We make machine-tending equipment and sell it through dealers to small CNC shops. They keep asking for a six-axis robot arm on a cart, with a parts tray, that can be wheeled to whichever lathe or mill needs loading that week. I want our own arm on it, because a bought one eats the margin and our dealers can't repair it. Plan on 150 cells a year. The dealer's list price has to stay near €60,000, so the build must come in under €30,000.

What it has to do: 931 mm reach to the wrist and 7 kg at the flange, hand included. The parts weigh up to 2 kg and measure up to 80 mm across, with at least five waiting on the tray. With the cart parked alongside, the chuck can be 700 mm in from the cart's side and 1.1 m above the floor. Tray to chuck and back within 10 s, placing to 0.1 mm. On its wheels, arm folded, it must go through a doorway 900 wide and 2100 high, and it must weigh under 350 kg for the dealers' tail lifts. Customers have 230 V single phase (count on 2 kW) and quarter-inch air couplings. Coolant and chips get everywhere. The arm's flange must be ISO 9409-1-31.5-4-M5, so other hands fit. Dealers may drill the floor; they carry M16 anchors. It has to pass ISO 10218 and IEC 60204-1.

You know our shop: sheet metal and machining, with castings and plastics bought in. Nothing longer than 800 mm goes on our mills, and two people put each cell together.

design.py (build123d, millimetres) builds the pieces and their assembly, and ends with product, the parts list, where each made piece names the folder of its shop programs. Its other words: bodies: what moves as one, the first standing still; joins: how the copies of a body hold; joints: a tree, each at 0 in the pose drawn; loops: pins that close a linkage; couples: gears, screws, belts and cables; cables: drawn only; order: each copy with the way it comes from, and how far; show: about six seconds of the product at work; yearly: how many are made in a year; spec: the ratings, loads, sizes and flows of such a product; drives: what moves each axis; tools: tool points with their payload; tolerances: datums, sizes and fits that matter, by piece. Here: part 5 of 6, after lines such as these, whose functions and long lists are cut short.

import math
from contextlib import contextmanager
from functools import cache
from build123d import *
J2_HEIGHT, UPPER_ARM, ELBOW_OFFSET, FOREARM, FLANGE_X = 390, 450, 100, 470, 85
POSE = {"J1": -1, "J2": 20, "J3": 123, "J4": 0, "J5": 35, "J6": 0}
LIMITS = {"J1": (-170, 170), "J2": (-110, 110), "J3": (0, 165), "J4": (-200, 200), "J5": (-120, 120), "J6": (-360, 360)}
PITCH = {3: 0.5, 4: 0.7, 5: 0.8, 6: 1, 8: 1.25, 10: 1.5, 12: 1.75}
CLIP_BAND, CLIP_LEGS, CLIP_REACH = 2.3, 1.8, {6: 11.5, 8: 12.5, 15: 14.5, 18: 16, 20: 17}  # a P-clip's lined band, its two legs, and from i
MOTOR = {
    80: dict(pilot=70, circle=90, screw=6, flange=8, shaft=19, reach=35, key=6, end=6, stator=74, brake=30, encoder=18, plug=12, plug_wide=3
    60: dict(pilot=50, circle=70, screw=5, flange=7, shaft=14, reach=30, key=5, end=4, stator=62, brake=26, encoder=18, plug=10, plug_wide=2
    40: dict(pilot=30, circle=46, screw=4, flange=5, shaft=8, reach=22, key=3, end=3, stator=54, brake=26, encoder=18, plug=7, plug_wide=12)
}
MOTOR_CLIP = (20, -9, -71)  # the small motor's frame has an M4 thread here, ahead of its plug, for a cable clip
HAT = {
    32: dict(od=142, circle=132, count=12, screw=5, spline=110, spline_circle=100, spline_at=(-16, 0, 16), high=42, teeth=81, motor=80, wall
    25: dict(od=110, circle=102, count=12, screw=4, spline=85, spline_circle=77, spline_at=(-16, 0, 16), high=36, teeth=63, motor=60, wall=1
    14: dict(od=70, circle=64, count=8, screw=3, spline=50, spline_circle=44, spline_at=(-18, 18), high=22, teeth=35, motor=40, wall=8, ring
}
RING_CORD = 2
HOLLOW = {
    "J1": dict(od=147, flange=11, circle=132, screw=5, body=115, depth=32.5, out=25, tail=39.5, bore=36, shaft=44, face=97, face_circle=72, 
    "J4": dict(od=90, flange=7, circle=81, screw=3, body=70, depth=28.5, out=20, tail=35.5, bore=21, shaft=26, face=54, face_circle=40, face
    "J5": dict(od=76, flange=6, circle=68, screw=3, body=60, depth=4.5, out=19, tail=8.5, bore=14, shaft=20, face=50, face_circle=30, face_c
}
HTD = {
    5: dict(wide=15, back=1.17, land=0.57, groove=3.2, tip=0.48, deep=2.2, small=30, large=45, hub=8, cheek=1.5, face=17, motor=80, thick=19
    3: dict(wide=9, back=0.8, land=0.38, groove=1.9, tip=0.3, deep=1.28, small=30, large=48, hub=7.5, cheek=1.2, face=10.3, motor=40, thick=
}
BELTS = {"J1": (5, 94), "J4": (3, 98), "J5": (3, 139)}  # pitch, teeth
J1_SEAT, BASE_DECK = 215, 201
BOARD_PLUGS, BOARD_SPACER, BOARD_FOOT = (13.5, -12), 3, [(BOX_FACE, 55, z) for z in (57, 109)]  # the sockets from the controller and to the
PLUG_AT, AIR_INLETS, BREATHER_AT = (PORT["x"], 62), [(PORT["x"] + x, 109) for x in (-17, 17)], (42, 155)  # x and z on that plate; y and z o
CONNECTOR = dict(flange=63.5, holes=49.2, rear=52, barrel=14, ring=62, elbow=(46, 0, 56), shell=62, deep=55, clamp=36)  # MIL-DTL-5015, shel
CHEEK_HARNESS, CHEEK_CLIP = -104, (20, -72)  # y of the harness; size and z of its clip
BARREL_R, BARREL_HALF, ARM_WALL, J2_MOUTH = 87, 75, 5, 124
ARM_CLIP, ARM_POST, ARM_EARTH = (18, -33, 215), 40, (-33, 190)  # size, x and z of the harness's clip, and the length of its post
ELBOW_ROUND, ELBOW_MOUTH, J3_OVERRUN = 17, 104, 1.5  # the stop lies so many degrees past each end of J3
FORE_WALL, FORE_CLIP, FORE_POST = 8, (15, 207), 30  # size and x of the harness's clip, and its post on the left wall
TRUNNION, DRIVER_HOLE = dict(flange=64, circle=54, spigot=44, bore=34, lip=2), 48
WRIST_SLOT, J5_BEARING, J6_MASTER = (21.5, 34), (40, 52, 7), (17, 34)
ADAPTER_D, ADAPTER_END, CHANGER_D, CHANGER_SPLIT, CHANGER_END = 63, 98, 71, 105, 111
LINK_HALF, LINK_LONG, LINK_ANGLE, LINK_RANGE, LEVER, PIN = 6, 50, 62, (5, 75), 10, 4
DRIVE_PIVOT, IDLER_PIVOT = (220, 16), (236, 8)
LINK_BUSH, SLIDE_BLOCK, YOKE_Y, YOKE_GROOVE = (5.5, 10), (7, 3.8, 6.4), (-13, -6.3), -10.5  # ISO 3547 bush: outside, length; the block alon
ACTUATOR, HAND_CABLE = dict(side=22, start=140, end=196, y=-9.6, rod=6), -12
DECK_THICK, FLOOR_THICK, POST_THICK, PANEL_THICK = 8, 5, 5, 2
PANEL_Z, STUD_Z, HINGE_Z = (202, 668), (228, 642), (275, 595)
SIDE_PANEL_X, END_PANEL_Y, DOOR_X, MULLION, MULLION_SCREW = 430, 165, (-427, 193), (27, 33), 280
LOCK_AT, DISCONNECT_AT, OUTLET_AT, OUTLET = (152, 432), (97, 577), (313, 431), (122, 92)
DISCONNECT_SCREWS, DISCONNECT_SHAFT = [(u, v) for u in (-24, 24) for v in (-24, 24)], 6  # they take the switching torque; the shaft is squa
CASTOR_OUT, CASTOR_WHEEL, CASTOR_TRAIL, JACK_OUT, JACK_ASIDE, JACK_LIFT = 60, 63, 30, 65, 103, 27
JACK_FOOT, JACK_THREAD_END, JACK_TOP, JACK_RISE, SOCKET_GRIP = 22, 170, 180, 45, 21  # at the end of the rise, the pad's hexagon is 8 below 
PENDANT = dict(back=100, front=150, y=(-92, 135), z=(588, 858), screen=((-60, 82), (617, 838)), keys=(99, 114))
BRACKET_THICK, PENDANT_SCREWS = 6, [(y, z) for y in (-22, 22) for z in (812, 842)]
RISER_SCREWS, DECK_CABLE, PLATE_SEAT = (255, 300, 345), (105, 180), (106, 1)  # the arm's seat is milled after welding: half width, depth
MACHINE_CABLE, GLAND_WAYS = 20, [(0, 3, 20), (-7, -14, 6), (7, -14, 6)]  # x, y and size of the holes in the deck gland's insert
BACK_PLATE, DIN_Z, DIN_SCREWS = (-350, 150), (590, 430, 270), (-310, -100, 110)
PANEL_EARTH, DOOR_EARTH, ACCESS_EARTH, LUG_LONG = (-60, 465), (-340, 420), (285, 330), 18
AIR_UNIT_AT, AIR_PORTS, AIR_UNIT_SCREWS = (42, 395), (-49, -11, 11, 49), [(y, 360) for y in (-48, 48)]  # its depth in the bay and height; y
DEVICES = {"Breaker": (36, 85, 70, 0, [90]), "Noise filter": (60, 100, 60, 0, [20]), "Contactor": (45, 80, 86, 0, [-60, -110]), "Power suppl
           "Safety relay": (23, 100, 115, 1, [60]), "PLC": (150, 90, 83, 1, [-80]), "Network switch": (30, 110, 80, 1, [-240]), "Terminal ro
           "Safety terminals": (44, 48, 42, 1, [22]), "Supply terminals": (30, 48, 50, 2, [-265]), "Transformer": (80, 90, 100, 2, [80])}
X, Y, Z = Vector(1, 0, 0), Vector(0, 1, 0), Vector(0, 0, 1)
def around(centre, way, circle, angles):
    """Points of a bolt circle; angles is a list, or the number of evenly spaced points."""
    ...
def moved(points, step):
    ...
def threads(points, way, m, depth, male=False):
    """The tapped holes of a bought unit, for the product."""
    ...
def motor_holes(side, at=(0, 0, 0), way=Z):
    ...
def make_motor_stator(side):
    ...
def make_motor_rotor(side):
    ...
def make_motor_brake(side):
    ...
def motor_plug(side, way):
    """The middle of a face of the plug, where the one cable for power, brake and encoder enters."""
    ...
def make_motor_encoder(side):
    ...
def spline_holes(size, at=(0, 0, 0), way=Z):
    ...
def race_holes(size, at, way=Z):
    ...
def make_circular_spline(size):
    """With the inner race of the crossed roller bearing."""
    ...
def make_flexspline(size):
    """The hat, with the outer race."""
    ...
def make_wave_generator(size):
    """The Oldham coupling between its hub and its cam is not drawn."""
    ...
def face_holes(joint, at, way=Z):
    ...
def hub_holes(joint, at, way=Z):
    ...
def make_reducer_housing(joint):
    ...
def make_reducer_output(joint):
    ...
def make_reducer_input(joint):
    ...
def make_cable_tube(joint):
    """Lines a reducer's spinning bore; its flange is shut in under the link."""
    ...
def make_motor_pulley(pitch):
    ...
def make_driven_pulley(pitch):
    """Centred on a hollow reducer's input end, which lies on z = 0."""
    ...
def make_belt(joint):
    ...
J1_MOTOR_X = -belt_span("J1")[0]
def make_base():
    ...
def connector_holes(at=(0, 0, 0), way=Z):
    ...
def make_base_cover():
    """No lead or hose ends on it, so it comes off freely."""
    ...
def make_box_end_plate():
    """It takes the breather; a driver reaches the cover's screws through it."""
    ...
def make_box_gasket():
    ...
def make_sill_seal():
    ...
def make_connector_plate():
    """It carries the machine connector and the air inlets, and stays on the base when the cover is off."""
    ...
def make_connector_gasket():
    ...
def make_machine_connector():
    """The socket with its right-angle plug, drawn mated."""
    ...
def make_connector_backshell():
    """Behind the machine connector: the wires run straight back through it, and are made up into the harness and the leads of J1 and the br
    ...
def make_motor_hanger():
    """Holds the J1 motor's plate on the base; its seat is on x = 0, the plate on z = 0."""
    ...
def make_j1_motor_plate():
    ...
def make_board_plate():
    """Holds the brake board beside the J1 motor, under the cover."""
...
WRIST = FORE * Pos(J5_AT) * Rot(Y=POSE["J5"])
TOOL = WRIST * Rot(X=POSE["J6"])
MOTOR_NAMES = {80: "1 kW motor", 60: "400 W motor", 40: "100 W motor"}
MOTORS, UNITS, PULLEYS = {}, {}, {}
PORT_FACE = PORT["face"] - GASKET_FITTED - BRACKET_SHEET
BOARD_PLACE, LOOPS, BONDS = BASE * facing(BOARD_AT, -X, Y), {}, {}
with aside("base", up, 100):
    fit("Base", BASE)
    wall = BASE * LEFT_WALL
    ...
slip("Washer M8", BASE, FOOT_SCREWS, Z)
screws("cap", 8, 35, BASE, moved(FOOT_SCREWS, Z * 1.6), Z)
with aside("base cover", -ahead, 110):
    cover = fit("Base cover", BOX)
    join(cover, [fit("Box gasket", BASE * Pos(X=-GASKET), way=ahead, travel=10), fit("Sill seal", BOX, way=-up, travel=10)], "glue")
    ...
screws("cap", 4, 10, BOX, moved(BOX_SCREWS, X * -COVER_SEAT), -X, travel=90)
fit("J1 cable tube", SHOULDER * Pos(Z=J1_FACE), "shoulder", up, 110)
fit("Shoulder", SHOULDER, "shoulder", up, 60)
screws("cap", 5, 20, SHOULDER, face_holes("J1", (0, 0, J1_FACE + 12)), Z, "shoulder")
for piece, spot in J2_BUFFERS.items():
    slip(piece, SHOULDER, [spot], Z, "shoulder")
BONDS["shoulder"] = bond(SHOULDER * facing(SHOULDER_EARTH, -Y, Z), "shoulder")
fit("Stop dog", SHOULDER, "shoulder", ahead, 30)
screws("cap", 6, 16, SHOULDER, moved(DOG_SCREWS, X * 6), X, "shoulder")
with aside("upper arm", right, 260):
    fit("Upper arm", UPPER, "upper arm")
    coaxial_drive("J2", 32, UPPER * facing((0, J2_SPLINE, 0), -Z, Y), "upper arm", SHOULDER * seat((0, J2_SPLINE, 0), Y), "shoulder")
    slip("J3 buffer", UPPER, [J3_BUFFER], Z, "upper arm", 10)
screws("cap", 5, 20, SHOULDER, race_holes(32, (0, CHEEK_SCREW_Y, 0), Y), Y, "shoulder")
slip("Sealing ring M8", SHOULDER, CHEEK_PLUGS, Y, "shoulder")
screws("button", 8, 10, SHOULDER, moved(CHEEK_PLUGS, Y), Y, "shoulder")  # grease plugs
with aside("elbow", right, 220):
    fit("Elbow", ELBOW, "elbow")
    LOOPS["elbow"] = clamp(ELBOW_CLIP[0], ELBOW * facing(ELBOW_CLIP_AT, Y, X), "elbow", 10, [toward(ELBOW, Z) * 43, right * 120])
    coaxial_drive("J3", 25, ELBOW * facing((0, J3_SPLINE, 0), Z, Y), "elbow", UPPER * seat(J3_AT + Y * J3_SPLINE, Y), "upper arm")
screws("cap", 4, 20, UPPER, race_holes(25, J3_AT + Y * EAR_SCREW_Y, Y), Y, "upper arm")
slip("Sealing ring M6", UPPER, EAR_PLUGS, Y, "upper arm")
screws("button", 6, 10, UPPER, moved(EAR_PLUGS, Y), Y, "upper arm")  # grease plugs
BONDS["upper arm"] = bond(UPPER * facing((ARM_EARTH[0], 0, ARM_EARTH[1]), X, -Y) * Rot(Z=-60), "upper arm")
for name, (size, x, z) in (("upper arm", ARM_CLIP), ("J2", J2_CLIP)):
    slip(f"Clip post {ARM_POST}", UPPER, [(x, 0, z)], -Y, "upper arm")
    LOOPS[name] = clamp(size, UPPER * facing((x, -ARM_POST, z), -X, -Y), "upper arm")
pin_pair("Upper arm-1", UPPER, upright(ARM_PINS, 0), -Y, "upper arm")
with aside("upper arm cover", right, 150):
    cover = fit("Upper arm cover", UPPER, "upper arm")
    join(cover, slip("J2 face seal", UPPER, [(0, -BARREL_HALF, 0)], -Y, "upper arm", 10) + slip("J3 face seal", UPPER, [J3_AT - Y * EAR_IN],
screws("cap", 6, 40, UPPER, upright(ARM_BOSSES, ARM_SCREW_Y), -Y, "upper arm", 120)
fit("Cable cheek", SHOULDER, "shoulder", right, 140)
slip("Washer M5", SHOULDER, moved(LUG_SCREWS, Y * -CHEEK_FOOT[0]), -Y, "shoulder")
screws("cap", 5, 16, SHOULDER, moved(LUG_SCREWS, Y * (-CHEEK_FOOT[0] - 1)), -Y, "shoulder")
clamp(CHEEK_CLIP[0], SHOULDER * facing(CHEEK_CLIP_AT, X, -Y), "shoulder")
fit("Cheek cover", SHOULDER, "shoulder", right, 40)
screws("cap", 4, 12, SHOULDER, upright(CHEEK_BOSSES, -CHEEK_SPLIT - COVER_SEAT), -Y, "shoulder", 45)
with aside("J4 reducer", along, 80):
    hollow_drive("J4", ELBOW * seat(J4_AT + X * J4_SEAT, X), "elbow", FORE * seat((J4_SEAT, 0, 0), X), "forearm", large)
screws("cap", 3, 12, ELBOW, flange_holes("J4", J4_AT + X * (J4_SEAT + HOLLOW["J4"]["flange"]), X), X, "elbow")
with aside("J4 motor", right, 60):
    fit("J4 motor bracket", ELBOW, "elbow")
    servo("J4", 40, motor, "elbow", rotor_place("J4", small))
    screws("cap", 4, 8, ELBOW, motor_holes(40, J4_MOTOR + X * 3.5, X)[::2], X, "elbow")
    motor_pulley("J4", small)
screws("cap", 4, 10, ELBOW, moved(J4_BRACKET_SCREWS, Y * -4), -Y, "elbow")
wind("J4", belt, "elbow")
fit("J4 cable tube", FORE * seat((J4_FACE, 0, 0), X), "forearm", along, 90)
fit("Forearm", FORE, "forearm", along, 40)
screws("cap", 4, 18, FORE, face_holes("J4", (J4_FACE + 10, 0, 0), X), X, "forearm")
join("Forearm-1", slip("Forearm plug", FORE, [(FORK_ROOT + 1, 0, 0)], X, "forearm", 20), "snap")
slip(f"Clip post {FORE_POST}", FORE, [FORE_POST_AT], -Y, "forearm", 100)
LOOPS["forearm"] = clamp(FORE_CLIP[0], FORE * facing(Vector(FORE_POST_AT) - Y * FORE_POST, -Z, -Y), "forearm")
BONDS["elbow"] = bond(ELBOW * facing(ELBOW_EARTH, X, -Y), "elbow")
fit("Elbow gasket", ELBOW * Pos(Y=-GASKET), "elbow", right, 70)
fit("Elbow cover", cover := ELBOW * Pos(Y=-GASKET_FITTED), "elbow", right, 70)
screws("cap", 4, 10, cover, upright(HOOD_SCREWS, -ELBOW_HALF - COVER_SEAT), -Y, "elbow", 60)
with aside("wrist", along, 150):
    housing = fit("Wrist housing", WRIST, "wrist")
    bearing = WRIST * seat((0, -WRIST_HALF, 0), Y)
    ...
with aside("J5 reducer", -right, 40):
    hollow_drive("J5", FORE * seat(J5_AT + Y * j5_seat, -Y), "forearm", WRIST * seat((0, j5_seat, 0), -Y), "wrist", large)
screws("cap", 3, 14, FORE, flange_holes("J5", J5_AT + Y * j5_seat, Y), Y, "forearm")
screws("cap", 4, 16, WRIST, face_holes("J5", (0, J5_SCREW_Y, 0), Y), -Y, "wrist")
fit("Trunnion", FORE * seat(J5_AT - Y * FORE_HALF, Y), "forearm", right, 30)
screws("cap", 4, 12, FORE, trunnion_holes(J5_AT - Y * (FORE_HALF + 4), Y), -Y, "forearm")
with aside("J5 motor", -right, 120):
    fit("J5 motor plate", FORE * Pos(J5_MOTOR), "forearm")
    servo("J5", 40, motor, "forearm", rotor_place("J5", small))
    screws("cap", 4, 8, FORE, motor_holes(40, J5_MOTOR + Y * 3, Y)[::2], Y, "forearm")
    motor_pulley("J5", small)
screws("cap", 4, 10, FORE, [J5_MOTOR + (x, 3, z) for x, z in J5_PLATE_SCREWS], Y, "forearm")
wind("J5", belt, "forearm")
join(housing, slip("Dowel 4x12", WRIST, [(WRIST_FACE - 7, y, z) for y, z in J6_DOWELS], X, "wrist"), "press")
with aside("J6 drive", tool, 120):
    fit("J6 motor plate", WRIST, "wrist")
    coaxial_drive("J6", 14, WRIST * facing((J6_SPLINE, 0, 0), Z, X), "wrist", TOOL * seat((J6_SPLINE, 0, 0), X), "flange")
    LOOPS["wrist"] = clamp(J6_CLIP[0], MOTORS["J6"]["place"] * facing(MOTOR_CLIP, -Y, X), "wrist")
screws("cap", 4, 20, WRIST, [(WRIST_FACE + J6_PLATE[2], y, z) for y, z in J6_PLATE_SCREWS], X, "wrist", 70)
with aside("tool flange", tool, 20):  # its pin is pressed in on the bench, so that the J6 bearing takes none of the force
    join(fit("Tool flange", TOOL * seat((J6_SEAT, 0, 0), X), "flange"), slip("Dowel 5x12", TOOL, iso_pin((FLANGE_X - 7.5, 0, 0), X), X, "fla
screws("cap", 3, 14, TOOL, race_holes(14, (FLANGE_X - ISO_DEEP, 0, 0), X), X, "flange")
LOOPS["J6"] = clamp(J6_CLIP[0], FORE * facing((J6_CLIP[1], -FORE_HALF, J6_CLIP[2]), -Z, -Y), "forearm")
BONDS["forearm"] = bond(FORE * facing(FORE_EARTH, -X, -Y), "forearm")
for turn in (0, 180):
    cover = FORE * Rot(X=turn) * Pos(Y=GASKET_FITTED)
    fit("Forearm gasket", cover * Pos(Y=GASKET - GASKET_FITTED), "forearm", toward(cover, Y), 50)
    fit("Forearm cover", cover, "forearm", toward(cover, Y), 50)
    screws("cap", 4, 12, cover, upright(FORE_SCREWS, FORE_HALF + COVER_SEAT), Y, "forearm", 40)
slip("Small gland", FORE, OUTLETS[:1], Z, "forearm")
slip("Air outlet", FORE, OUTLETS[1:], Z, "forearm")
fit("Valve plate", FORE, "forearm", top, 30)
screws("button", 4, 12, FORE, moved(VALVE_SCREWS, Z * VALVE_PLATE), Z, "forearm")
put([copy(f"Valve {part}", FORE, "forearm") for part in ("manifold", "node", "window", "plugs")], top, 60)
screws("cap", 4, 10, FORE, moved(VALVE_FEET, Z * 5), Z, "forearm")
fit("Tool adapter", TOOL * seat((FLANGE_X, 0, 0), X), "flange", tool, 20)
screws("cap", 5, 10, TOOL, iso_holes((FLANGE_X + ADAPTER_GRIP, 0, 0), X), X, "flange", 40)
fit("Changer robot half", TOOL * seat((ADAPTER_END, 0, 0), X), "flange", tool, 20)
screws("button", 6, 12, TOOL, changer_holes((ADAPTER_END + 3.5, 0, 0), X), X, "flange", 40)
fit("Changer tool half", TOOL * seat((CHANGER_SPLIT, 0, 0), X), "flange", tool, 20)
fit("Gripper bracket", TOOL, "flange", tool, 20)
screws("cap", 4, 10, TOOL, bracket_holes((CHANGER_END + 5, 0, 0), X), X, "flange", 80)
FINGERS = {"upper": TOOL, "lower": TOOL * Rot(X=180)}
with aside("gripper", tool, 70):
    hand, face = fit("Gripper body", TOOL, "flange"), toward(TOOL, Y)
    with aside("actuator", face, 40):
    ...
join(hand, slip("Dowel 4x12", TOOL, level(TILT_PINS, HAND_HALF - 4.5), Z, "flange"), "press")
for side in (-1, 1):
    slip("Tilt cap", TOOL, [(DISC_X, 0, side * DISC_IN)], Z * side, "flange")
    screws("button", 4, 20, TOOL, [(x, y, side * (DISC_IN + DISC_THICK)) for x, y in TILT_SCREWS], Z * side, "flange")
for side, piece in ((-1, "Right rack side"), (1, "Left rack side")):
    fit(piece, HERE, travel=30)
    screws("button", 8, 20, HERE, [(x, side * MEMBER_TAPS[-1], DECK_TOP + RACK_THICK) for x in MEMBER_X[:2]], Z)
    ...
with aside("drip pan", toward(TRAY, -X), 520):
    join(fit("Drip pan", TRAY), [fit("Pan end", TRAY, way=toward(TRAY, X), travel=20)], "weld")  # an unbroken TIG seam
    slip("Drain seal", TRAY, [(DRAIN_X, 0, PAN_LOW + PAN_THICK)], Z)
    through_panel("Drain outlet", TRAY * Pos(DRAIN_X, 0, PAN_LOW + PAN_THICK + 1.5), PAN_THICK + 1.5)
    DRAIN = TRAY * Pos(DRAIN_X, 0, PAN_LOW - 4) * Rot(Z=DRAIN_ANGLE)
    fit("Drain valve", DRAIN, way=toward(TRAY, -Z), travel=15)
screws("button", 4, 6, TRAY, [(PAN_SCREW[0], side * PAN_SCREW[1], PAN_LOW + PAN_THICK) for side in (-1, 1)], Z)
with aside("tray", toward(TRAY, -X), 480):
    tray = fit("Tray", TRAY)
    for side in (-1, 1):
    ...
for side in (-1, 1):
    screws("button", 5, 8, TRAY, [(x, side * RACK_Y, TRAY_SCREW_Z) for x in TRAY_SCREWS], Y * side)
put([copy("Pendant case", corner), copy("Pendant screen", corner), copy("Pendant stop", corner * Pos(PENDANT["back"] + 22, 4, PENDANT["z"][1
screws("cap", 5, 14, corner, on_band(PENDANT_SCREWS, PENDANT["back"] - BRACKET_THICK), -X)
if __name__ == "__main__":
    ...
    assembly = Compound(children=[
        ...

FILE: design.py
        *placed("End seal", make_panel_seal(2 * END_PANEL_Y)),  # End seal
        *placed("Access seal", make_panel_seal(ACCESS_X[1] - ACCESS_X[0])),  # Access seal
        *placed("Side seal", make_panel_seal(2 * SIDE_PANEL_X)),  # Side seal
        *placed("Front panel", make_front_panel()),  # Front panel
        *placed("Weld stud", make_weld_stud()),  # Weld stud
        *placed("Recess", make_recess()),  # Recess
        *placed("Recess cheek", make_recess_cheek()),  # Recess cheek
        *placed("Clinch nut M4", make_clinch_nut(4)),  # Clinch nut M4
        *placed("Air plug", make_panel_part("Air plug")),  # Air plug
        *placed("Air socket", make_panel_part("Air socket")),  # Air socket
        *placed("Panel nut M14", make_panel_nut(14)),  # Panel nut M14
        *placed("Cord gland", make_panel_part("Cord gland")),  # Cord gland
        *placed("Panel nut M20", make_panel_nut(20)),  # Panel nut M20
        *placed("Button box", make_button_box()),  # Button box
        *placed("Box cheek", make_box_cheek()),  # Box cheek

        *placed("Button screw M4x6", make_screw("button", 4, 6)),  # Button screw M4x6
        *placed("Start button", make_panel_part("Start button")),  # Start button
        *placed("Panel nut M22", make_panel_nut(22)),  # Panel nut M22
        *placed("Stop button", make_panel_part("Stop button")),  # Stop button
        *placed("Key switch", make_panel_part("Key switch")),  # Key switch
        *placed("Stop collar", make_stop_collar()),  # Stop collar
        *placed("Emergency stop", make_panel_part("Emergency stop")),  # Emergency stop
        *placed("Small gland", make_panel_part("Small gland")),  # Small gland
        *placed("Panel nut M12", make_panel_nut(12)),  # Panel nut M12
        *placed("Door", make_door()),  # Door
        *placed("Stiffener", make_stiffener()),  # Stiffener
        *placed("Door rib", make_door_rib()),  # Door rib
        *placed("Door seal", make_door_seal()),  # Door seal
        *placed("Hinge door leaf", make_hinge_moving()),  # Hinge door leaf
        *placed("Hinge post leaf", make_hinge_fixed()),  # Hinge post leaf
        *placed("Lock housing", make_panel_part("Lock housing")),  # Lock housing
        *placed("Lock plug", make_lock_plug()),  # Lock plug
        *placed("Panel nut M19", make_panel_nut(19)),  # Panel nut M19
        *placed("Disconnect bezel", make_disconnect_bezel()),  # Disconnect bezel
        *placed("Disconnect handle", make_disconnect_handle()),  # Disconnect handle
        *placed("Disconnect switch", make_disconnect_switch()),  # Disconnect switch
        *placed("Disconnect rotor", make_disconnect_rotor()),  # Disconnect rotor
        *placed("Button screw M4x14", make_screw("button", 4, 14)),  # Button screw M4x14
        *placed("Nut M4", make_nut(4)),  # Nut M4
        *placed("Lock tongue", make_lock_tongue()),  # Lock tongue
        *placed("Button screw M4x8", make_screw("button", 4, 8)),  # Button screw M4x8
        *placed("Access panel", make_access_panel()),  # Access panel
        *placed("Outlet", make_outlet()),  # Outlet
        *placed("Outlet lid", make_outlet_lid()),  # Outlet lid
        *placed("Button screw M4x10", make_screw("button", 4, 10)),  # Button screw M4x10
        *placed("Button screw M5x8", make_screw("button", 5, 8)),  # Button screw M5x8
        *placed("Rear panel", make_rear_panel()),  # Rear panel
        *placed("Fan", make_fan()),  # Fan
        *placed("Filter mat", make_filter_mat()),  # Filter mat
        *placed("Filter louvre", make_filter_louvre()),  # Filter louvre
        *placed("Air bay", make_air_bay()),  # Air bay
        *placed("Bay cheek", make_bay_cheek()),  # Bay cheek
        *placed("Side panel", make_side_panel()),  # Side panel
        *placed("Base", make_base()),  # Base
        *placed("Harness bracket", make_harness_bracket()),  # Harness bracket
        *placed("Board plate", make_board_plate()),  # Board plate
        *placed("Board spacer", make_ring(3.2, 6, BOARD_SPACER)),  # Board spacer
        *placed("Brake board", make_brake_board()),  # Brake board
        *placed("Cap screw M3x10", make_screw("cap", 3, 10)),  # Cap screw M3x10
        *placed("J1 reducer housing", make_reducer_housing("J1")),  # J1 reducer housing
        *placed("J1 reducer output", make_reducer_output("J1")),  # J1 reducer output
        *placed("J1 reducer input", make_reducer_input("J1")),  # J1 reducer input
        *placed("Driven pulley 5M", make_driven_pulley(5)),  # Driven pulley 5M
        *placed("Cap screw M4x16", make_screw("cap", 4, 16)),  # Cap screw M4x16
        *placed("Cap screw M5x25", make_screw("cap", 5, 25)),  # Cap screw M5x25
        *placed("1 kW motor stator", make_motor_stator(80)),  # 1 kW motor stator
        *placed("1 kW motor rotor", make_motor_rotor(80)),  # 1 kW motor rotor
        *placed("1 kW motor brake", make_motor_brake(80)),  # 1 kW motor brake
        *placed("1 kW motor encoder", make_motor_encoder(80)),  # 1 kW motor encoder
        *placed("Motor pulley 5M", make_motor_pulley(5)),  # Motor pulley 5M
        *placed("Set screw", make_set_screw()),  # Set screw
        *placed("J1 motor plate", make_j1_motor_plate()),  # J1 motor plate
        *placed("Motor hanger", make_motor_hanger()),  # Motor hanger
        *placed("Cap screw M5x16", make_screw("cap", 5, 16)),  # Cap screw M5x16
        *placed("J1 belt", make_belt("J1")),  # J1 belt
        *placed("J1 buffer", make_buffer("J1 buffer")),  # J1 buffer
        *placed("Cap screw M5x10", make_screw("cap", 5, 10)),  # Cap screw M5x10
        *placed("Cap screw M4x8", make_screw("cap", 4, 8)),  # Cap screw M4x8
        *placed("Washer M8", make_ring(8.4, 16, 1.6)),  # Washer M8
        *placed("Base cover", make_base_cover()),  # Base cover
        *placed("Box gasket", make_box_gasket()),  # Box gasket
        *placed("Sill seal", make_sill_seal()),  # Sill seal
        *placed("Box end plate", make_box_end_plate()),  # Box end plate
        *placed("Breather", make_panel_part("Breather")),  # Breather
        *placed("Panel nut M25", make_panel_nut(25)),  # Panel nut M25
        *placed("Connector plate", make_connector_plate()),  # Connector plate
        *placed("Connector gasket", make_connector_gasket()),  # Connector gasket
        *placed("Machine connector", make_machine_connector()),  # Machine connector
        *placed("Connector backshell", make_connector_backshell()),  # Connector backshell
        *placed("Air bulkhead", make_panel_part("Air bulkhead")),  # Air bulkhead
        *placed("Cap screw M4x10", make_screw("cap", 4, 10)),  # Cap screw M4x10
        *placed("J1 cable tube", make_cable_tube("J1")),  # J1 cable tube
        *placed("Shoulder", make_shoulder()),  # Shoulder
        *placed("Cap screw M5x20", make_screw("cap", 5, 20)),  # Cap screw M5x20
        *placed("J2 front buffer", make_buffer("J2 front buffer")),  # J2 front buffer
        *placed("J2 rear buffer", make_buffer("J2 rear buffer")),  # J2 rear buffer
        *placed("Stop dog", make_stop_dog()),  # Stop dog
        *placed("Cap screw M6x16", make_screw("cap", 6, 16)),  # Cap screw M6x16
        *placed("Upper arm", make_upper_arm()),  # Upper arm
        *placed("J2 circular spline", make_circular_spline(32)),  # J2 circular spline
        *placed("J2 flexspline", make_flexspline(32)),  # J2 flexspline
        *placed("J2 wave generator", make_wave_generator(32)),  # J2 wave generator
        *placed("End washer M6", make_ring(6.4, 26, 2)),  # End washer M6
        *placed("J2 O-ring", make_o_ring(32)),  # J2 O-ring
        *placed("J3 buffer", make_buffer("J3 buffer")),  # J3 buffer
        *placed("Sealing ring M8", make_ring(8.2, 12, 1)),  # Sealing ring M8
        *placed("Button screw M8x10", make_screw("button", 8, 10)),  # Button screw M8x10
        *placed("Elbow", make_elbow()),  # Elbow
        *placed("J3 circular spline", make_circular_spline(25)),  # J3 circular spline
        *placed("J3 flexspline", make_flexspline(25)),  # J3 flexspline
        *placed("J3 wave generator", make_wave_generator(25)),  # J3 wave generator
        *placed("Cap screw M4x20", make_screw("cap", 4, 20)),  # Cap screw M4x20
        *placed("400 W motor stator", make_motor_stator(60)),  # 400 W motor stator
        *placed("400 W motor rotor", make_motor_rotor(60)),  # 400 W motor rotor
        *placed("400 W motor brake", make_motor_brake(60)),  # 400 W motor brake
        *placed("400 W motor encoder", make_motor_encoder(60)),  # 400 W motor encoder
        *placed("End washer M4", make_ring(4.3, 20, 2)),  # End washer M4
        *placed("J3 O-ring", make_o_ring(25)),  # J3 O-ring
        *placed("Sealing ring M6", make_ring(6.2, 10, 1)),  # Sealing ring M6
        *placed("Button screw M6x10", make_screw("button", 6, 10)),  # Button screw M6x10
        *placed("Clip post 40", make_clip_post(ARM_POST)),  # Clip post 40
        *placed("Clip post 30", make_clip_post(FORE_POST)),  # Clip post 30
        *placed("P-clip 6", make_p_clip(6)),  # P-clip 6
        *placed("P-clip 8", make_p_clip(8)),  # P-clip 8
        *placed("P-clip 15", make_p_clip(15)),  # P-clip 15
        *placed("P-clip 18", make_p_clip(18)),  # P-clip 18
        *placed("P-clip 20", make_p_clip(20)),  # P-clip 20
        *placed("Upper arm cover", make_upper_arm_cover()),  # Upper arm cover
        *placed("J2 face seal", make_face_seal(J2_MOUTH)),  # J2 face seal
        *placed("J3 face seal", make_face_seal(ELBOW_MOUTH)),  # J3 face seal
        *placed("Cap screw M6x40", make_screw("cap", 6, 40)),  # Cap screw M6x40
        *placed("Cable cheek", make_cable_cheek()),  # Cable cheek
        *placed("Washer M5", make_ring(5.3, 10, 1)),  # Washer M5
        *placed("Cheek cover", make_cheek_cover()),  # Cheek cover
        *placed("J4 reducer housing", make_reducer_housing("J4")),  # J4 reducer housing
        *placed("J4 reducer output", make_reducer_output("J4")),  # J4 reducer output
        *placed("J4 reducer input", make_reducer_input("J4")),  # J4 reducer input
        *placed("Driven pulley 3M", make_driven_pulley(3)),  # Driven pulley 3M
        *placed("Cap screw M3x12", make_screw("cap", 3, 12)),  # Cap screw M3x12
        *placed("J4 motor bracket", make_j4_motor_bracket()),  # J4 motor bracket
        *placed("100 W motor stator", make_motor_stator(40)),  # 100 W motor stator
        *placed("100 W motor rotor", make_motor_rotor(40)),  # 100 W motor rotor
        *placed("100 W motor brake", make_motor_brake(40)),  # 100 W motor brake
        *placed("100 W motor encoder", make_motor_encoder(40)),  # 100 W motor encoder
        *placed("Motor pulley 3M", make_motor_pulley(3)),  # Motor pulley 3M
        *placed("J4 belt", make_belt("J4")),  # J4 belt
        *placed("J4 cable tube", make_cable_tube("J4")),  # J4 cable tube
        *placed("Forearm", make_forearm()),  # Forearm
        *placed("Cap screw M4x18", make_screw("cap", 4, 18)),  # Cap screw M4x18
        *placed("Forearm plug", make_rubber_plug(DRIVER_HOLE, 7)),  # Forearm plug
        *placed("Elbow cover", make_elbow_cover()),  # Elbow cover
        *placed("Elbow gasket", make_elbow_gasket()),  # Elbow gasket
        *placed("Wrist housing", make_wrist_housing()),  # Wrist housing
        *placed("J5 bearing outer ring", make_ring(46.1, J5_BEARING[1], J5_BEARING[2])),  # J5 bearing outer ring
        *placed("J5 bearing inner ring", make_ring(J5_BEARING[0], 46, J5_BEARING[2])),  # J5 bearing inner ring
        *placed("Wrist cover", make_wrist_cover()),  # Wrist cover
        *placed("Wrist gasket", make_wrist_gasket()),  # Wrist gasket
        *placed("Button screw M3x8", make_screw("button", 3, 8)),  # Button screw M3x8
        *placed("J5 reducer housing", make_reducer_housing("J5")),  # J5 reducer housing
        *placed("J5 reducer output", make_reducer_output("J5")),  # J5 reducer output
        *placed("J5 reducer input", make_reducer_input("J5")),  # J5 reducer input
        *placed("Cap screw M3x14", make_screw("cap", 3, 14)),  # Cap screw M3x14
        *placed("Trunnion", make_trunnion()),  # Trunnion
        *placed("Cap screw M4x12", make_screw("cap", 4, 12)),  # Cap screw M4x12
        *placed("J5 motor plate", make_j5_motor_plate()),  # J5 motor plate
        *placed("J5 belt", make_belt("J5")),  # J5 belt
        *placed("Dowel 4x12", make_pin(4, 12)),  # Dowel 4x12
        *placed("J6 motor plate", make_j6_motor_plate()),  # J6 motor plate
        *placed("J6 circular spline", make_circular_spline(14)),  # J6 circular spline
        *placed("J6 flexspline", make_flexspline(14)),  # J6 flexspline
        *placed("J6 wave generator", make_wave_generator(14)),  # J6 wave generator
        *placed("End washer M3", make_ring(3.2, 12, 2)),  # End washer M3
        *placed("J6 O-ring", make_o_ring(14)),  # J6 O-ring
        *placed("Tool flange", make_tool_flange()),  # Tool flange
        *placed("Forearm cover", make_forearm_cover()),  # Forearm cover
        *placed("Forearm gasket", make_forearm_gasket()),  # Forearm gasket
        *placed("Air outlet", make_panel_part("Air outlet")),  # Air outlet
        *placed("Valve plate", make_valve_plate()),  # Valve plate
        *placed("Button screw M4x12", make_screw("button", 4, 12)),  # Button screw M4x12
        *placed("Valve manifold", make_valve_manifold()),  # Valve manifold
        *placed("Valve node", make_valve_node()),  # Valve node
        *placed("Valve window", make_valve_window()),  # Valve window
        *placed("Valve plugs", make_valve_plugs()),  # Valve plugs
        *placed("Dowel 5x12", make_pin(5, 12)),  # Dowel 5x12
        *placed("Tool adapter", make_tool_adapter()),  # Tool adapter
        *placed("Changer robot half", make_changer_robot_half()),  # Changer robot half
        *placed("Button screw M6x12", make_screw("button", 6, 12)),  # Button screw M6x12
        *placed("Changer tool half", make_changer_tool_half()),  # Changer tool half
        *placed("Gripper bracket", make_gripper_bracket()),  # Gripper bracket
        *placed("Gripper body", make_gripper_body()),  # Gripper body
        *placed("Gripper actuator case", make_actuator_case()),  # Gripper actuator case
        *placed("Gripper actuator rod", make_actuator_rod()),  # Gripper actuator rod
        *placed("Yoke", make_yoke()),  # Yoke
        *placed("Slide block", make_slide_block()),  # Slide block
        *placed("Cap screw M3x8", make_screw("cap", 3, 8)),  # Cap screw M3x8
        *placed("Dowel 4x28", make_pin(4, 28)),  # Dowel 4x28
        *placed("Finger", make_finger()),  # Finger
        *placed("Finger pad", make_finger_pad()),  # Finger pad
        *placed("Idler link", make_link(False)),  # Idler link
        *placed("Drive link", make_link(True)),  # Drive link
        *placed("Link bush", make_ring(PIN + 0.03, LINK_BUSH[0] + 0.03, LINK_BUSH[1])),  # Link bush
        *placed("Dowel 4x20", make_pin(4, 20)),  # Dowel 4x20
        *placed("Dowel 4x16", make_pin(4, 16)),  # Dowel 4x16
        *placed("Gripper cover", make_gripper_cover()),  # Gripper cover
        *placed("Tilt cap", make_tilt_cap()),  # Tilt cap
        *placed("Button screw M4x20", make_screw("button", 4, 20)),  # Button screw M4x20
        *placed("Right rack side", make_rack_side(-1)),  # Right rack side
        *placed("Pan rail", make_pan_rail()),  # Pan rail
        *placed("Left rack side", make_rack_side(1)),  # Left rack side
        *placed("Drip pan", make_drip_pan()),  # Drip pan
        *placed("Pan end", make_pan_end()),  # Pan end
        *placed("Drain seal", make_ring(12.7, 18, 1.5)),  # Drain seal
        *placed("Drain outlet", make_panel_part("Drain outlet")),  # Drain outlet
        *placed("Drain valve", make_drain_valve()),  # Drain valve
        *placed("Tray", make_tray()),  # Tray
        *placed("Cap screw M6x8", make_screw("cap", 6, 8)),  # Cap screw M6x8
        *placed("Nut M6", make_nut(6)),  # Nut M6
        *placed("Pendant case", make_pendant_case()),  # Pendant case
        *placed("Pendant screen", make_pendant_screen()),  # Pendant screen
        *placed("Pendant stop", make_pendant_stop()),  # Pendant stop
        *placed("Enabling switch", make_enabling_switch()),  # Enabling switch
        *placed("Cap screw M5x14", make_screw("cap", 5, 14)),  # Cap screw M5x14
    ])

# ==== The product

WHITE, RED, BLACK = "#e4e4e2 paint", "#b3262b paint", "#2a2b2e paint"
MADE = {
    ("aluminium A356", WHITE): ["Base", "Shoulder", "Cable cheek", "Upper arm", "Upper arm cover", "Elbow", "Forearm"],
    ("PC-ABS", "#e4e4e2 plastic"): ["Base cover", "Cheek cover", "Elbow cover", "Forearm cover"],
    ("PA12", WHITE): ["Wrist cover"],
    ("aluminium 6061-T6", WHITE): ["Wrist housing", "J6 motor plate"],
    ("aluminium 6061-T6", "aluminium"): ["Motor hanger", "J4 motor bracket", "Trunnion", "Tool adapter", "Gripper bracket", "Tilt cap", "Gripper body", "Gripper cover", "Finger", "Idler link"],
    ("aluminium 6061-T6", BLACK): ["Drive link", "Scanner block", "Valve plate"],
    ("aluminium 6063-T6", "aluminium"): ["Cross member", "Stringer"],
    ("steel C45", "nickel steel"): ["Tool flange"],
    ("alloy steel 42CrMo4", "nickel steel"): ["Yoke"],
    ("phosphor bronze", "bronze"): ["Slide block"],
    ("acetal (POM)", "white plastic"): ["J1 cable tube", "J4 cable tube"],
    ("mild steel S235", "zinc steel"): ["J1 motor plate", "Board plate", "Harness bracket", "Floor pan", "Mullion", "Nut plate"],
    ("structural steel S355", WHITE): ["Stop dog"],
    ("galvanised steel DX51D", "zinc steel"): ["Back plate", "Door lintel"],
    ("mild steel S235", RED): ["Corner post", "Front panel", "Rear panel", "Side panel", "Access panel", "Door", "Stiffener", "Door rib", "Recess", "Recess cheek", "Air bay", "Bay cheek"],
    ("mild steel S235", BLACK): ["Lower side band", "Upper side band", "End band", "Corner band", "Anchor band", "Anchor packer", "Anchor lug", "Deck", "Socket block", "Castor arm", "Right jack arm", "Left jack arm", "Button box", "Box cheek",
                                 "Pendant bracket", "Riser foot", "Riser wedge", "Arm plate"],
    ("stainless steel 304", "stainless steel"): ["Left rack side", "Right rack side", "Tray", "Pan rail", "Drip pan", "Pan end", "Connector plate"],
    ("aluminium 5052-H32", WHITE): ["Box end plate"],
    ("aluminium 5052-H32", "aluminium"): ["J5 motor plate"],
    ("rubber NBR", "black rubber"): ["Finger pad", "Box gasket", "Connector gasket", "Elbow gasket", "Forearm gasket"],
    ("foam", "black rubber"): ["Sill seal", "J2 face seal", "J3 face seal", "Wrist gasket", "Door seal", "Side seal", "End seal", "Access seal"],
    ("FR4", "green"): ["Brake board"],
}


def buy(name, parts):
    """A bought unit: for each of its pieces the finish, material, grams and threads."""
    for piece, (finish, material, grams, *taps) in parts.items():
        BOUGHT[piece] = {"bought": name, "finish": finish, "material": material, "grams": grams, **({"threads": sum(taps, [])} if taps else {})}


for side, (watts, torque, brake, grams) in {80: (1000, 3.2, 3.2, 3300), 60: (400, 1.3, 1.3, 1600), 40: (100, 0.32, 0.32, 560)}.items():
    m, name = MOTOR[side], MOTOR_NAMES[side]
    buy(f"AC servo motor {watts} W, {torque} N m, 6700 rpm, with shaft seal, 24 V brake {brake} N m and batteryless 26-bit multi-turn absolute encoder", {
        f"{name} stator": ("black paint", "steel", 0.55 * grams, threads(motor_holes(side)[1::2] if side == 40 else [], Z, 4, m["flange"])),
        f"{name} rotor": ("bright steel", "steel", 0.22 * grams, threads([(0, 0, m["reach"])], Z, m["end"], 16)),
        f"{name} brake": ("grey steel", "steel", 0.19 * grams, threads([MOTOR_CLIP] if side == 40 else [], X, 4, 7)), f"{name} encoder": ("#7a1f1f plastic", "PBT", 0.04 * grams)})
    buy(f"shaft end washer M{m['end']}", {f"End washer M{m['end']}": ("zinc steel", "steel", {6: 7.8, 4: 4.7, 3: 1.6}[m["end"]])})
for joint, (size, ratio, torque, moment, grams) in {"J2": (32, 100, 178, 580, 3000), "J3": (25, 80, 82, 258, 1350), "J6": (14, 50, 7, 74, 400)}.items():
    h = HAT[size]
    buy(f"strain wave reducer, hat unit {size}, {ratio} to 1, {torque} N m, with Oldham coupling, crossed roller bearing for {moment} N m and lip seal", {
        f"{joint} circular spline": ("grey steel", "alloy steel", 0.42 * grams, threads(spline_holes(size), -Z, h["screw"], 3 * h["screw"])),
        f"{joint} flexspline": ("bright steel", "alloy steel", 0.46 * grams, threads(race_holes(size, (0, 0, h["high"])), Z, h["screw"], 3 * h["screw"])),
        f"{joint} wave generator": ("bright steel", "bearing steel", 0.12 * grams)})
    BOUGHT[f"{joint} O-ring"] = {"bought": f"ORING {h['ring']}x{RING_CORD}", "material": "rubber NBR", "finish": "black rubber"}
for joint, (kind, ratio, torque, grams) in {"J1": ("size 32", 80, 118, (3050, 950, 285)), "J4": ("light size 20", 50, 25, (720, 210, 80)), "J5": ("flat size 20", 50, 17, (295, 210, 55))}.items():
    h, (pitch, teeth) = HOLLOW[joint], BELTS[joint]
    buy(f"hollow-shaft strain wave reducer with output spigot, {kind}, ratio {ratio}, {torque} N m, bore {h['bore']}", {
        f"{joint} reducer housing": ("grey steel", "alloy steel", grams[0]),
        f"{joint} reducer output": ("bright steel", "bearing steel", grams[1], threads(face_holes(joint, (0, 0, h["out"])), Z, h["face_screw"], 2.5 * h["face_screw"])),
        f"{joint} reducer input": ("bright steel", "alloy steel", grams[2], threads(hub_holes(joint, (0, 0, -h["tail"])), -Z, h["hub_screw"], h["tail"] - h["depth"]))})
    buy(f"timing belt HTD {pitch}M, {HTD[pitch]['wide']} wide, {teeth} teeth", {f"{joint} belt": ("black rubber", "rubber", pitch * teeth * HTD[pitch]["wide"] / 350)})
    BOUGHT[f"{joint} belt"]["flexible"] = True
for pitch, b in HTD.items():
    r = MOTOR[b["motor"]]["shaft"] / 2
    buy(f"timing pulley HTD {pitch}M, {b['small']} teeth, keyed", {f"Motor pulley {pitch}M": ("aluminium", "aluminium 6061", 80 if pitch == 5 else 24, threads([(r + 7, 0, b["hub"] / 2)], X, 4, 6))})
    buy(f"timing pulley HTD {pitch}M, {b['large']} teeth, without flanges, with a counterbore and six screw holes", {f"Driven pulley {pitch}M": ("aluminium", "aluminium 6061", 125 if pitch == 5 else 27)})
for piece, (d, high) in BUFFERS.items():
    buy(f"stop bolt 10.9 with a polyurethane jacket, {d} x {high}, M10", {piece: ("#e4e4e2 rubber", "steel", 8 + 1.4 * high, threads([(0, 0, 0)], Z, 10, 12, True))})

# Buttons, the key switch, the stops and the drain cock are each drawn in one piece, without their travel
for piece, (name, finish, material, grams) in {
    "Start button": ("push button 22 mm, green, 1 NO", "#2f8a55 plastic", "PA6", 40), "Stop button": ("push button 22 mm, red, 1 NC", "#c0281e plastic", "PA6", 40),
    "Key switch": ("key selector switch 22 mm, 2 positions, 2 channels", "chrome", "zinc", 80), "Emergency stop": ("emergency stop 22 mm, mushroom 40, 2 NC", "#c0281e plastic", "PA6", 70),
    "Air plug": ("bulkhead air plug, 1/4 inch industrial", "nickel steel", "steel", 45), "Air socket": ("self-closing bulkhead air socket, 6 mm", "nickel steel", "brass", 30),
    "Air bulkhead": ("bulkhead push-in swivel elbow, 6 mm", "nickel steel", "brass", 18),
    "Air outlet": ("push-in swivel elbow, 6 mm, M12, with a socket inside", "nickel steel", "brass", 12), "Cord gland": ("cable gland M20", "black plastic", "PA6", 10), "Small gland": ("cable gland M12", "black plastic", "PA6", 4),
    "Drain outlet": ("flush tank outlet M12", "nickel steel", "brass", 10), "Deck gland": ("split cable gland M63, IP66, with a slit insert for 20, 6 and 6 mm", "black plastic", "PA6", 110),
    "Breather": ("hooded membrane vent M25, IP66", "#b9bcc0 plastic", "PA6", 25), "Lock housing": ("cam lock 19 mm", "chrome", "zinc", 25),
    "Guard socket": ("panel socket M12, 8 poles, 30 V 2 A, IP67, with cap", "black plastic", "PA6", 12),
}.items():
    m, depth, _ = PANEL_PARTS[piece]
    buy(name, {piece: (finish, material, grams, [{**t, "pitch": 1.5} for t in threads([(0, 0, 0)], Z, m, min(depth, 14), True)])})
    if f"Panel nut M{m}" in COPIES:
        buy(f"panel nut M{m}x1.5", {f"Panel nut M{m}": ("nickel steel", "brass", m / 3, [{**t, "pitch": 1.5} for t in threads([(0, 0, 4)], Z, m, 4)])})
buy("circular connector MIL-DTL-5015 size 36-7, 500 V, 7 poles of 23 A and 40 of 13 A, sealed flange socket with right-angle plug", {"Machine connector": ("#55575b paint", "aluminium", 480)})
buy("straight flange backshell for a size 36 socket, 55 long, with cable clamp", {"Connector backshell": ("zinc steel", "aluminium", 90, threads(connector_holes(), Z, 4, 9))})
buy("crimp ring terminal M5, 2.5 mm2", {"Earth lug": ("tin", "copper", 1)})
buy("serrated lock washer M8, DIN 6798 A", {"Serrated washer": ("blackened steel", "spring steel", 0.8)})  # drawn flattened
buy("spring lock washer M5, DIN 127 B", {"Lock washer": ("zinc steel", "spring steel", 0.4)})
buy("cam lock 19 mm", {"Lock plug": ("chrome", "zinc", 18, threads([(0, 0, -16.4)], -Z, 4, 9))})
buy("cranked tongue for a cam lock", {"Lock tongue": ("zinc steel", "steel", 14)})
buy("door-mounted disconnect switch, 2 poles, 230 V 25 A, finger-safe, with padlockable handle", {
    "Disconnect bezel": ("#cfcfcf plastic", "PA6", 60, threads(level(DISCONNECT_SCREWS, 0), -Z, 4, 10)), "Disconnect handle": ("#4a4c50 plastic", "PA6", 55),
    "Disconnect switch": ("grey plastic", "PA6", 160), "Disconnect rotor": ("white plastic", "PA6", 20)})
buy("emergency stop collar 60, yellow", {"Stop collar": ("#e8c51c plastic", "PC", 3)})
buy("flush hinge 76 with two studs M4", {"Hinge post leaf": ("blackened steel", "steel", 28, threads(moved(HINGE_STUDS, Y * 10), Y, 4, 10, True)), "Hinge door leaf": ("blackened steel", "steel", 20)})
buy("lidded panel outlet, fused 120 V socket and RJ45 port", {"Outlet": ("#b9bcc0 plastic", "PC", 300), "Outlet lid": ("clear", "PC", 50)})
buy("teach pendant, 10 inch touch screen, with two-channel emergency stop and three-position enabling switch, 24 V", {
    "Pendant case": ("#2c2d30 plastic", "PC-ABS", 1050, threads(on_band(PENDANT_SCREWS, PENDANT["back"]), -X, 5, 10)), "Pendant screen": ("#cdf3ec plastic", "glass", 140), "Pendant stop": ("#c0281e plastic", "PA6", 10),
    "Enabling switch": ("black plastic", "PA6", 25)})
buy(f"swivel castor {CASTOR_WHEEL} with brake, stem M12, 200 kg", {
    "Castor stem": ("zinc steel", "steel", 110, threads([(0, 0, CASTOR_TOP + 18)], Z, 12, 18, True)), "Castor fork": ("zinc steel", "steel", 230), "Castor wheel": ("black plastic", "PA6", 120)})
buy("levelling foot M12 x 150, pad 54", {"Jackscrew": ("stainless steel", "steel", 260, threads([(0, 0, JACK_THREAD_END)], Z, 12, JACK_THREAD_END - JACK_FOOT, True))})
buy("detent pin 8 x 64 with ring", {"Lock pin": ("blackened steel", "steel", 42)})
buy("cable entry grommet 38 x 38, with a 12 mm hole", {"Cable entry": ("black rubber", "rubber", 28)})
buy("diamond locating pin 8 x 20 with collar, hardened", {"Diamond pin": ("bright steel", "tool steel", 6)})
buy(f"rubber hole plug {DRIVER_HOLE}", {"Forearm plug": ("#e4e4e2 rubber", "rubber", 14)})
buy("robot controller, six servo axes, 230 V 2 kVA, with a safety card of eight two-channel inputs and four two-channel outputs", {"Controller": ("#3a3b3e paint", "steel", 12500)})
buy("air filter regulator, branch block and lubricator 1/4 inch, with automatic drain and wall bracket", {"Air unit": ("#c8c8c4 paint", "aluminium", 900)})
buy("fan 120 x 25, 24 V 4 W", {"Fan": ("black plastic", "PBT", 160, threads(on_band(FAN_HOLES, INNER_X), X, 4, 12))})
buy("louvred air filter 120, IP54, with a washable G3 mat", {"Filter louvre": ("black plastic", "PC-ABS", 70), "Filter mat": ("white plastic", "foam", 3)})
buy("DIN rail 35 x 7.5, 450 long", {"DIN rail": ("zinc steel", "steel", 150)})
for piece, (name, grams) in {"Breaker": ("circuit breaker 2 poles, 230 V 16 A", 240), "Noise filter": ("mains filter 230 V 16 A", 450), "Contactor": ("contactor 230 V 18 A, coil 24 V", 380),
                             "Power supply": ("power supply 230 V to 24 V 10 A", 900), "Safety relay": ("two-channel safety relay 24 V", 200), "PLC": ("compact PLC 24 V, 32 inputs and outputs", 650),
                             "Network switch": ("Ethernet switch, 5 ports, 24 V", 250), "Terminal row": ("terminal blocks 4 mm2, 40 ways, with earth and fuse blocks", 400),
                             "Supply terminals": ("covered supply terminals 6 mm2, L, N and earth", 70), "Safety terminals": ("three-tier terminal blocks 1.5 mm2, 36 ways", 130),
                             "Transformer": ("control transformer 230 V to 120 V, 160 VA, fused on both sides, with two screw ears", 2900)}.items():
    buy(f"{name}, clips on a DIN rail", {piece: ("#55585c plastic" if piece == "PLC" else "#c9cbc8 plastic", "PC-ABS", grams)})
buy("solenoid valve manifold, three 5/2 valves, 24 V, with fieldbus node", {
    "Valve manifold": ("#d8d6d0 plastic", "PBT", 420), "Valve node": ("#c4c3bf plastic", "PBT", 160), "Valve window": ("#24507c plastic", "PC", 5), "Valve plugs": ("black plastic", "PBT", 45)})
buy("tool quick changer 71, ISO 9409-1-50, robot half and tool half with latch and contacts", {
    "Changer robot half": ("#55575b paint", "aluminium", 70), "Changer tool half": ("#55575b paint", "aluminium", 60, threads(bracket_holes((0, 0, CHANGER_END - CHANGER_SPLIT)), Z, 4, CHANGER_END - CHANGER_SPLIT))})
buy("linear servo actuator, self-locking lead screw, 24 V 15 W, 500 N, with encoder and driver", {
    "Gripper actuator case": ("black paint", "aluminium", 95, threads([(x, ACTUATOR["y"] - ACTUATOR["side"] / 2, z) for x, _, z in ACTUATOR_SCREWS], -Y, 3, 6)),
    "Gripper actuator rod": ("bright steel", "steel", 10, threads([(YOKE_BACK + 6, ACTUATOR["y"], 0)], X, 4, 6, True))})
buy("sealed deep-groove ball bearing 6808-2RS, 40 x 52 x 7", {"J5 bearing outer ring": ("bright steel", "bearing steel", 19), "J5 bearing inner ring": ("bright steel", "bearing steel", 14)})
buy(f"spacer sleeve M3 x {BOARD_SPACER}", {"Board spacer": ("white plastic", "PA6", 0.2)})
for long in (ARM_POST, FORE_POST):
    buy(f"male-female hexagon standoff M4 x {long} + 8", {f"Clip post {long}": ("brass", "brass", 0.35 * long, threads([(0, 0, 0)], Z, 4, 8, True), threads([(0, 0, long)], Z, 4, 8))})
for d in CLIP_REACH:
    buy(f"rubber-lined pipe clamp DIN 3016, {d} x 12", {f"P-clip {d}": ("zinc steel", "steel", 3 + d / 3)})
for m in (6, 8):
    buy(f"flat sealing ring DIN 7603 {m} x {m + 4} x 1", {f"Sealing ring M{m}": ("copper", "copper", 0.5)})
buy("bonded seal M12, 12.7 x 18 x 1.5, nitrile", {"Drain seal": ("stainless steel", "stainless steel", 1.2)})
buy("angle drain cock M12 with hose barb", {"Drain valve": ("nickel steel", "brass", 32, [{**t, "pitch": 1.5} for t in threads([(0, 0, 0)], Z, 12, 8)])})
buy("weld stud M5 x 12", {"Weld stud": ("copper", "steel", 2, threads([(0, 0, 12)], Z, 5, 12, True))})
buy("earthing weld stud M5 x 12, flange 13", {"Earth stud": ("nickel steel", "steel", 3, threads([(0, 0, 12)], Z, 5, 11, True))})
BOUGHT.update({piece: {"bought": f"ISO2338 {piece.split()[1]}"} for piece in COPIES if piece.startswith("Dowel")})
for long in (16, 20, 28):  # the hand's pivots
    buy(f"hardened dowel pin 4 m6 x {long}, steel, ISO 8734", {f"Dowel 4x{long}": ("ground steel", "hardened steel, 60 HRC", 0.1 * long)})
buy(f"wrapped composite bush {PIN} x {LINK_BUSH[0]} x {LINK_BUSH[1]}, ISO 3547", {"Link bush": ("tin-plated steel", "mild steel strip with sintered bronze and PTFE lining", 0.85)})
BOUGHT.update({"Set screw": {"bought": "ISO4026 M4x5"}, "Washer M5": {"bought": "ISO7089 M5"}, "Washer M8": {"bought": "ISO7089 M8"}})


def joint(name, on, moves, frame, way, limits=None, origin=(0, 0, 0), kind="hinge", **more):
    return {"name": name, "type": kind, "on": on, "moves": moves, "at": numbers(at(frame, *origin)), "axis": numbers(toward(frame, way), 12), **({"range": list(limits)} if limits else {}), **more}


AXES = {"J1": ("cart", "shoulder", BASE * Pos(Z=J1_SEAT + 15), Z), "J2": ("shoulder", "upper arm", UPPER * Pos(Y=J2_SEAT - 12), Y), "J3": ("upper arm", "elbow", ELBOW * Pos(Y=J3_SEAT - 10), Y),
        "J4": ("elbow", "forearm", FORE * Pos(X=J4_FACE - 8), X), "J5": ("forearm", "wrist", WRIST, Y), "J6": ("wrist", "flange", TOOL * Pos(X=J6_SEAT - 6), X)}
# rated and peak N m, degrees a second, turns of the reducer's input for one of the joint
RATINGS = {"J1": (118, 304, 288, -80), "J2": (178, 433, 321, 100), "J3": (76, 178, 360, 80), "J4": (16.2, 34, 337, -50), "J5": (16.2, 34, 450, -50), "J6": (6.9, 23, 720, -50)}
joints, couples, drives, loops = [], [], [], []
for name, (on, moves, frame, way) in AXES.items():
    rated, peak, speed, ratio = RATINGS[name]
    motor = MOTORS[name]
    joints.append(joint(name, on, moves, frame, way, [limit - POSE[name] for limit in LIMITS[name]]))
    joints.append(joint(f"{name} motor", motor["body"], f"{name} rotor", motor["place"], Z))
    drives.append({"joint": name, "by": motor["by"], "rated": rated, "peak": peak, "speed": speed, "brake": True})
    if name in BELTS:
        joints.append(joint(f"{name} pulley", on, f"{name} input", frame, way))
        couples.append({"follows": f"{name} motor", "drive": f"{name} pulley", "between": PULLEYS[name][::-1], "belt": f"{name} belt-1"})
    couples.append({"follows": f"{name} pulley" if name in BELTS else f"{name} motor", "drive": name, "ratio": ratio, "between": UNITS[name], "unit": True})
stroke = [swung(DRIVE_PIVOT, LEVER, angle + LEVER_ANGLE)[0] - LEVER_PIN[0] for angle in LINK_RANGE]
joints.append(joint("grip", "flange", "yoke", TOOL, X, numbers(stroke), (YOKE_BACK, ACTUATOR["y"], 0), "slide"))
drives.append({"joint": "grip", "by": ["Gripper actuator case-1", "Gripper actuator rod-1"], "rated": 500, "peak": 600, "speed": 15, "brake": True})
for name, frame in FINGERS.items():
    spot = lambda p: (p[0], 0, p[1])
    pin = Pos(toward(TOOL, Y) * (YOKE_GROOVE + 2)) * frame * Pos(spot(LEVER_PIN))
    joints += [joint(f"{name} drive link", "flange", f"{name} drive link", frame, -Y, None, spot(DRIVE_PIVOT)), joint(f"{name} idler link", "flange", f"{name} idler link", frame, -Y, None, spot(IDLER_PIVOT)),
               joint(f"{name} finger", f"{name} drive link", f"{name} finger", frame, -Y, None, spot(KNUCKLES[0])),
               joint(f"{name} block", "yoke", f"{name} block", pin, Z, kind="slide")]
    loops += [{"between": [f"{name} finger", f"{name} idler link"], "at": numbers(at(frame, *spot(KNUCKLES[1]))), "axis": numbers(toward(frame, Y), 12)},
              {"between": [f"{name} block", f"{name} drive link"], "at": numbers(pin.position), "axis": numbers(toward(frame, Y), 12)}]
joints += [joint("door", "cart", "door", HERE, -Z, (0, 90), (*HINGE_AT, sum(HINGE_Z) / 2), after={"lock": 90}, holds_by="hand"),
           joint("lock", "door", "lock", LOCK, -Z, (0, 90), holds_by=["Lock plug-1", "Lock housing-1"]),
           joint("outlet lid", "cart", "lid", OUTLET_PLACE, -X, (0, 178), (0, OUTLET[1] / 2 - 0.5, 20), holds_by="hand"),
           joint("disconnect", "door", "handle", DISCONNECT, Z, (0, 90), holds_by=["Disconnect handle-1", "Disconnect bezel-1"])]
# The jacks lift the cart while the castors are unpinned, then lower it until the lugs lie on the floor; the arm may run only when these are anchored, which no switch enforces yet.
# A jack has 48 more of full thread below the floor, with which it lifts the cart; its range ends where the foot touches down
JACK_TURNS = [int(mm / PITCH[12] * 360) for mm in (-JACK_RISE, JACK_LIFT)]
for n, ((stem, axle), jack) in enumerate(zip(CASTORS, JACKS), 1):
    joints += [joint(f"castor {n}", "cart", f"castor {n}", stem, Z, None, (0, 0, CASTOR_TOP - 8)), joint(f"wheel {n}", f"castor {n}", f"wheel {n}", axle, Z),
               joint(f"jack {n}", "cart", f"jack {n}", jack, -Z, JACK_TURNS, (0, 0, 85), "screw", pitch=PITCH[12])]


def laid(d, finish, *stops):
    """A cable along straight runs; stops are (body, point), and each corner is rounded to 3.6 diameters, or to the radius that follows its point."""
    ps = [Vector(stop[1]) for stop in stops]
    runs = [(b - a).normalized() for a, b in zip(ps, ps[1:])]
    through = [(stops[0][0], ps[0], runs[0])]
    for (body, _, *radius), p, a, b in zip(stops[1:], ps[1:], runs, runs[1:]):
        r, half = radius[0] if radius else 3.6 * d, math.radians(a.get_angle(b)) / 2
        middle = (body, p + (b - a).normalized() * r * (1 / math.cos(half) - 1), (a + b).normalized()) if half > 0.01 else (body, p, a)
        start, end = (body, p - a * r * math.tan(half), a), (body, p + b * r * math.tan(half), b)
        through += [start, middle, end] if half > 0.3 else [start, end] if half > 0.05 else [middle]
    return {"d": d, "finish": finish, "through": [[body, numbers(p), numbers(way)] for body, p, way in through + [(stops[-1][0], ps[-1], runs[-1])]]}


def hanging(d, finish, first, last, *stops):
    """A free loop, with its directions at both ends."""
    ways = [first, *[(Vector(b) - Vector(a)).normalized() for (_, a), (_, b) in zip(stops, stops[2:])], last]
    return {"d": d, "finish": finish, "through": [[body, numbers(p), numbers(way)] for (body, p), way in zip(stops, ways)]}


def on(body, frame, *points):
    return [(body, at(frame, x, y, z), *radius) for x, y, z, *radius in points]


def cart(*points):
    return on("cart", HERE, *points)


def lane(line, first, last):
    """A line's stretch of the arm's harness; at each corner it bends about the same centre as the bundle."""
    ps = [p for _, p in HARNESS]
    runs = [(b - a).normalized() for a, b in zip(ps, ps[1:])]
    side, rise, stops = toward(BASE, X), toward(BASE, Z), []
    for k, ((body, p), a, b) in enumerate(zip(HARNESS, runs[:1] + runs, runs + runs[-1:])):
        u, v = LANES[max(start for start in LANES if start <= k)].get(line, (0, 0))
        offset, mitre = side * u + rise * v, (a + b).normalized()
        inward = (b - a * a.dot(b)).normalized() if a.get_angle(b) > 0.1 else a
        stops.append((body, p + offset - a * (offset.dot(mitre) / a.dot(mitre)), HARNESS_BEND - offset.dot(inward)))
        side, rise = [way - mitre * 2 * way.dot(mitre) for way in (side, rise)]
    return stops[first:last]


def through_loop(body, name, *places):
    """Along the axis of a clip's loop."""
    return on(body, LOOPS[name], *[(0, y, 0) for y in places])


def clipped(line):
    """Through the forearm's clip, in the place that the line has in the J4 tube."""
    body, p, _ = lane(line, -1, None)[0]
    return [(body, p + toward(FORE, Vector(x, -1.8, 0))) for x in (16, 39)]


def to_motor(name, way, lead):
    """The last straight run into a motor's plug."""
    m = MOTORS[name]
    return on(m["body"], m["place"], motor_plug(m["side"], way) + way * lead, motor_plug(m["side"], way))


def terminal(name, side, along=0, copy_index=0, lead=32):
    """From the top (1) or bottom (-1) terminals of a device on a rail."""
    _, high, _, row, places = DEVICES[name]
    p = Vector(places[copy_index] + along, -18, DIN_Z[row] + side * high / 2)
    return cart(p, p + Z * side * lead)


def front_terminal(name, lead=20):
    _, _, deep, row, places = DEVICES[name]
    return cart((places[0], -deep, DIN_Z[row]), (places[0], -deep - lead, DIN_Z[row]))


def bridge(d, finish, a, b):
    """Between two terminals that look the same way."""
    far = max((a[1][1].Z, b[1][1].Z), key=lambda z: z * (a[1][1].Z - a[0][1].Z))
    return laid(d, finish, a[0], *cart(*[(p.X, p.Y, far) for _, p in (a[1], b[1])]), b[0])


def from_lug(body, place, lead):
    return on(body, place, (LUG_LONG, 0, 2.5), (LUG_LONG + lead, 0, 2.5))


def behind(place, name, lead):
    """From the back of a part in a panel."""
    return on("cart", place, (0, 0, -PANEL_PARTS[name][1]), (0, 0, -PANEL_PARTS[name][1] - lead))


def from_socket(x, z):
    """From the back of the machine connector, out through its backshell."""
    return on("cart", BASE, (PLUG_AT[0] + x, SOCKET_BACK, PLUG_AT[1] + z), (PLUG_AT[0] + x, -14, PLUG_AT[1] + z))


def in_bay(k, lead):
    """From a port of the air unit, through its gland into the cabinet."""
    return on("cart", BAY, (AIR_UNIT_AT[0] - INNER_X + 22, AIR_PORTS[k], AIR_UNIT_AT[1]), (BAY_BACK + lead, AIR_PORTS[k], AIR_UNIT_AT[1]))


def to_post(k, x, y, z):
    """Along the floor, from in front of the back plate to a corner post."""
    side, ahead = math.copysign(1, CORNERS[k].position.X), at(CORNERS[k], -90, 0, z)
    return cart((x, y, z), *([(side * 360, y, z)] if ahead.Y > 0 else []), ahead)


SOCKET_BACK, HARNESS_BEND = PORT_FACE + CONNECTOR["barrel"], 30

# The harness twists in the hollow J1 and J4 and folds across J2 and J3; a clip grips it on each side of each of them. Its loops in the base and the elbow give it
# about 530 free for J1 and 570 for J4, so that its cables twist by 360 degrees a metre at most. Each motor's cable from J2 on is clipped on the motor's own link before its plug
# Its plugs pass through both tubes one by one. A new J1 belt goes over the unscrewed connector plate and in by the window; for a new J4 belt the forearm's lines are unplugged and drawn back.
HARNESS = [*from_socket(0, 0), *on("cart", BASE, *[(x, y, PLUG_AT[1]) for x, y in ((PLUG_AT[0], 62), (62, 62), (62, 0), (0, 0))], (0, 0, 145)),  # stops 0 to 6
           *on("shoulder", SHOULDER, (0, 0, -116), (0, CHEEK_HARNESS, -116), (0, CHEEK_HARNESS, -25)),  # 7 to 9
           *on("upper arm", UPPER, (28, -74, 22), (37.5, -58, 45), (14, -44, 100)), *through_loop("upper arm", "upper arm", 40, -40), *on("upper arm", UPPER, (-10, -84, 345), (-10, -84, 425)),  # 10 to 16
           *on("elbow", ELBOW, (-41, -84, 0), (-44.5, 0, 0)), *through_loop("elbow", "elbow", -16, 7, 61),  # 17 to 21
           *on("elbow", ELBOW, (84, 38, 133), (84, 41, 55), (-10, 41, 55), (-10, 0, ELBOW_OFFSET), (95, 0, ELBOW_OFFSET)), *on("forearm", FORE, (J4_FACE + 8, 0, 0))]  # 22 to 27
# Each line's place in the bundle's section, from that stop of the harness on
LANES = {
    0: {"J2": (-3.2, 5.4), "J3": (-3.6, -5.7), "J4": (6.9, -2.3), "J5": (2.8, -6.7), "J6": (-7.2, -0.3), "tool": (7.7, 3.1), "earth": (-3, 0.1), "air 1": (1.2, -0.4), "air 2": (3.8, 6.2)},
    11: {"J3": (-3.2, -4.9), "J4": (6.3, -0.3), "J5": (3.3, -5.3), "J6": (-6.2, 0.8), "tool": (5.5, 4.6), "earth": (-2.8, 3.2), "air 1": (0.4, 0.4), "air 2": (0, 6.3)},
    22: {"J5": (-0.1, -4.6), "J6": (-4.6, -0.5), "tool": (3.9, 4.1), "earth": (-0.4, 0.3), "air 1": (4.5, -0.9), "air 2": (-1.3, 4.4)},
}
POWER, SIGNAL, AIR, EARTH = "black rubber", "grey plastic", "#3a78c2 plastic", "#7fae2f plastic"
SWITCH_BACK, DOOR_WIRE = DOOR_Y + PANEL_THICK + 40, DOOR_Y + 22
J1_LEAD = J1_MOTOR_X - motor_plug(80, Z).X
GLAND_MOUTHS = [Vector(DECK_CABLE[0] + x, DECK_CABLE[1] + y, DECK_TOP + 28) for x, y, _ in GLAND_WAYS]
# The hand's lead is coiled, to follow J5 and J6
COIL = around((365, -98, -12), X, 33, [180 + 60 * k for k in range(25)])
CHANGER_PLUG = TOOL * Pos(X=(ADAPTER_END + CHANGER_SPLIT) / 2) * Rot(X=130)
WRIST_LOOP = on("forearm", FORE, (305, -60, 95), (306, -90, 78), (324, -102, 38), (359, -109, 14), *[p + X * 2 * k for k, p in enumerate(COIL)], (415, -107, -36), (432, -92, -58)) + on("flange", CHANGER_PLUG, (-24, 0, 72), (0, 0, CHANGER_D / 2))
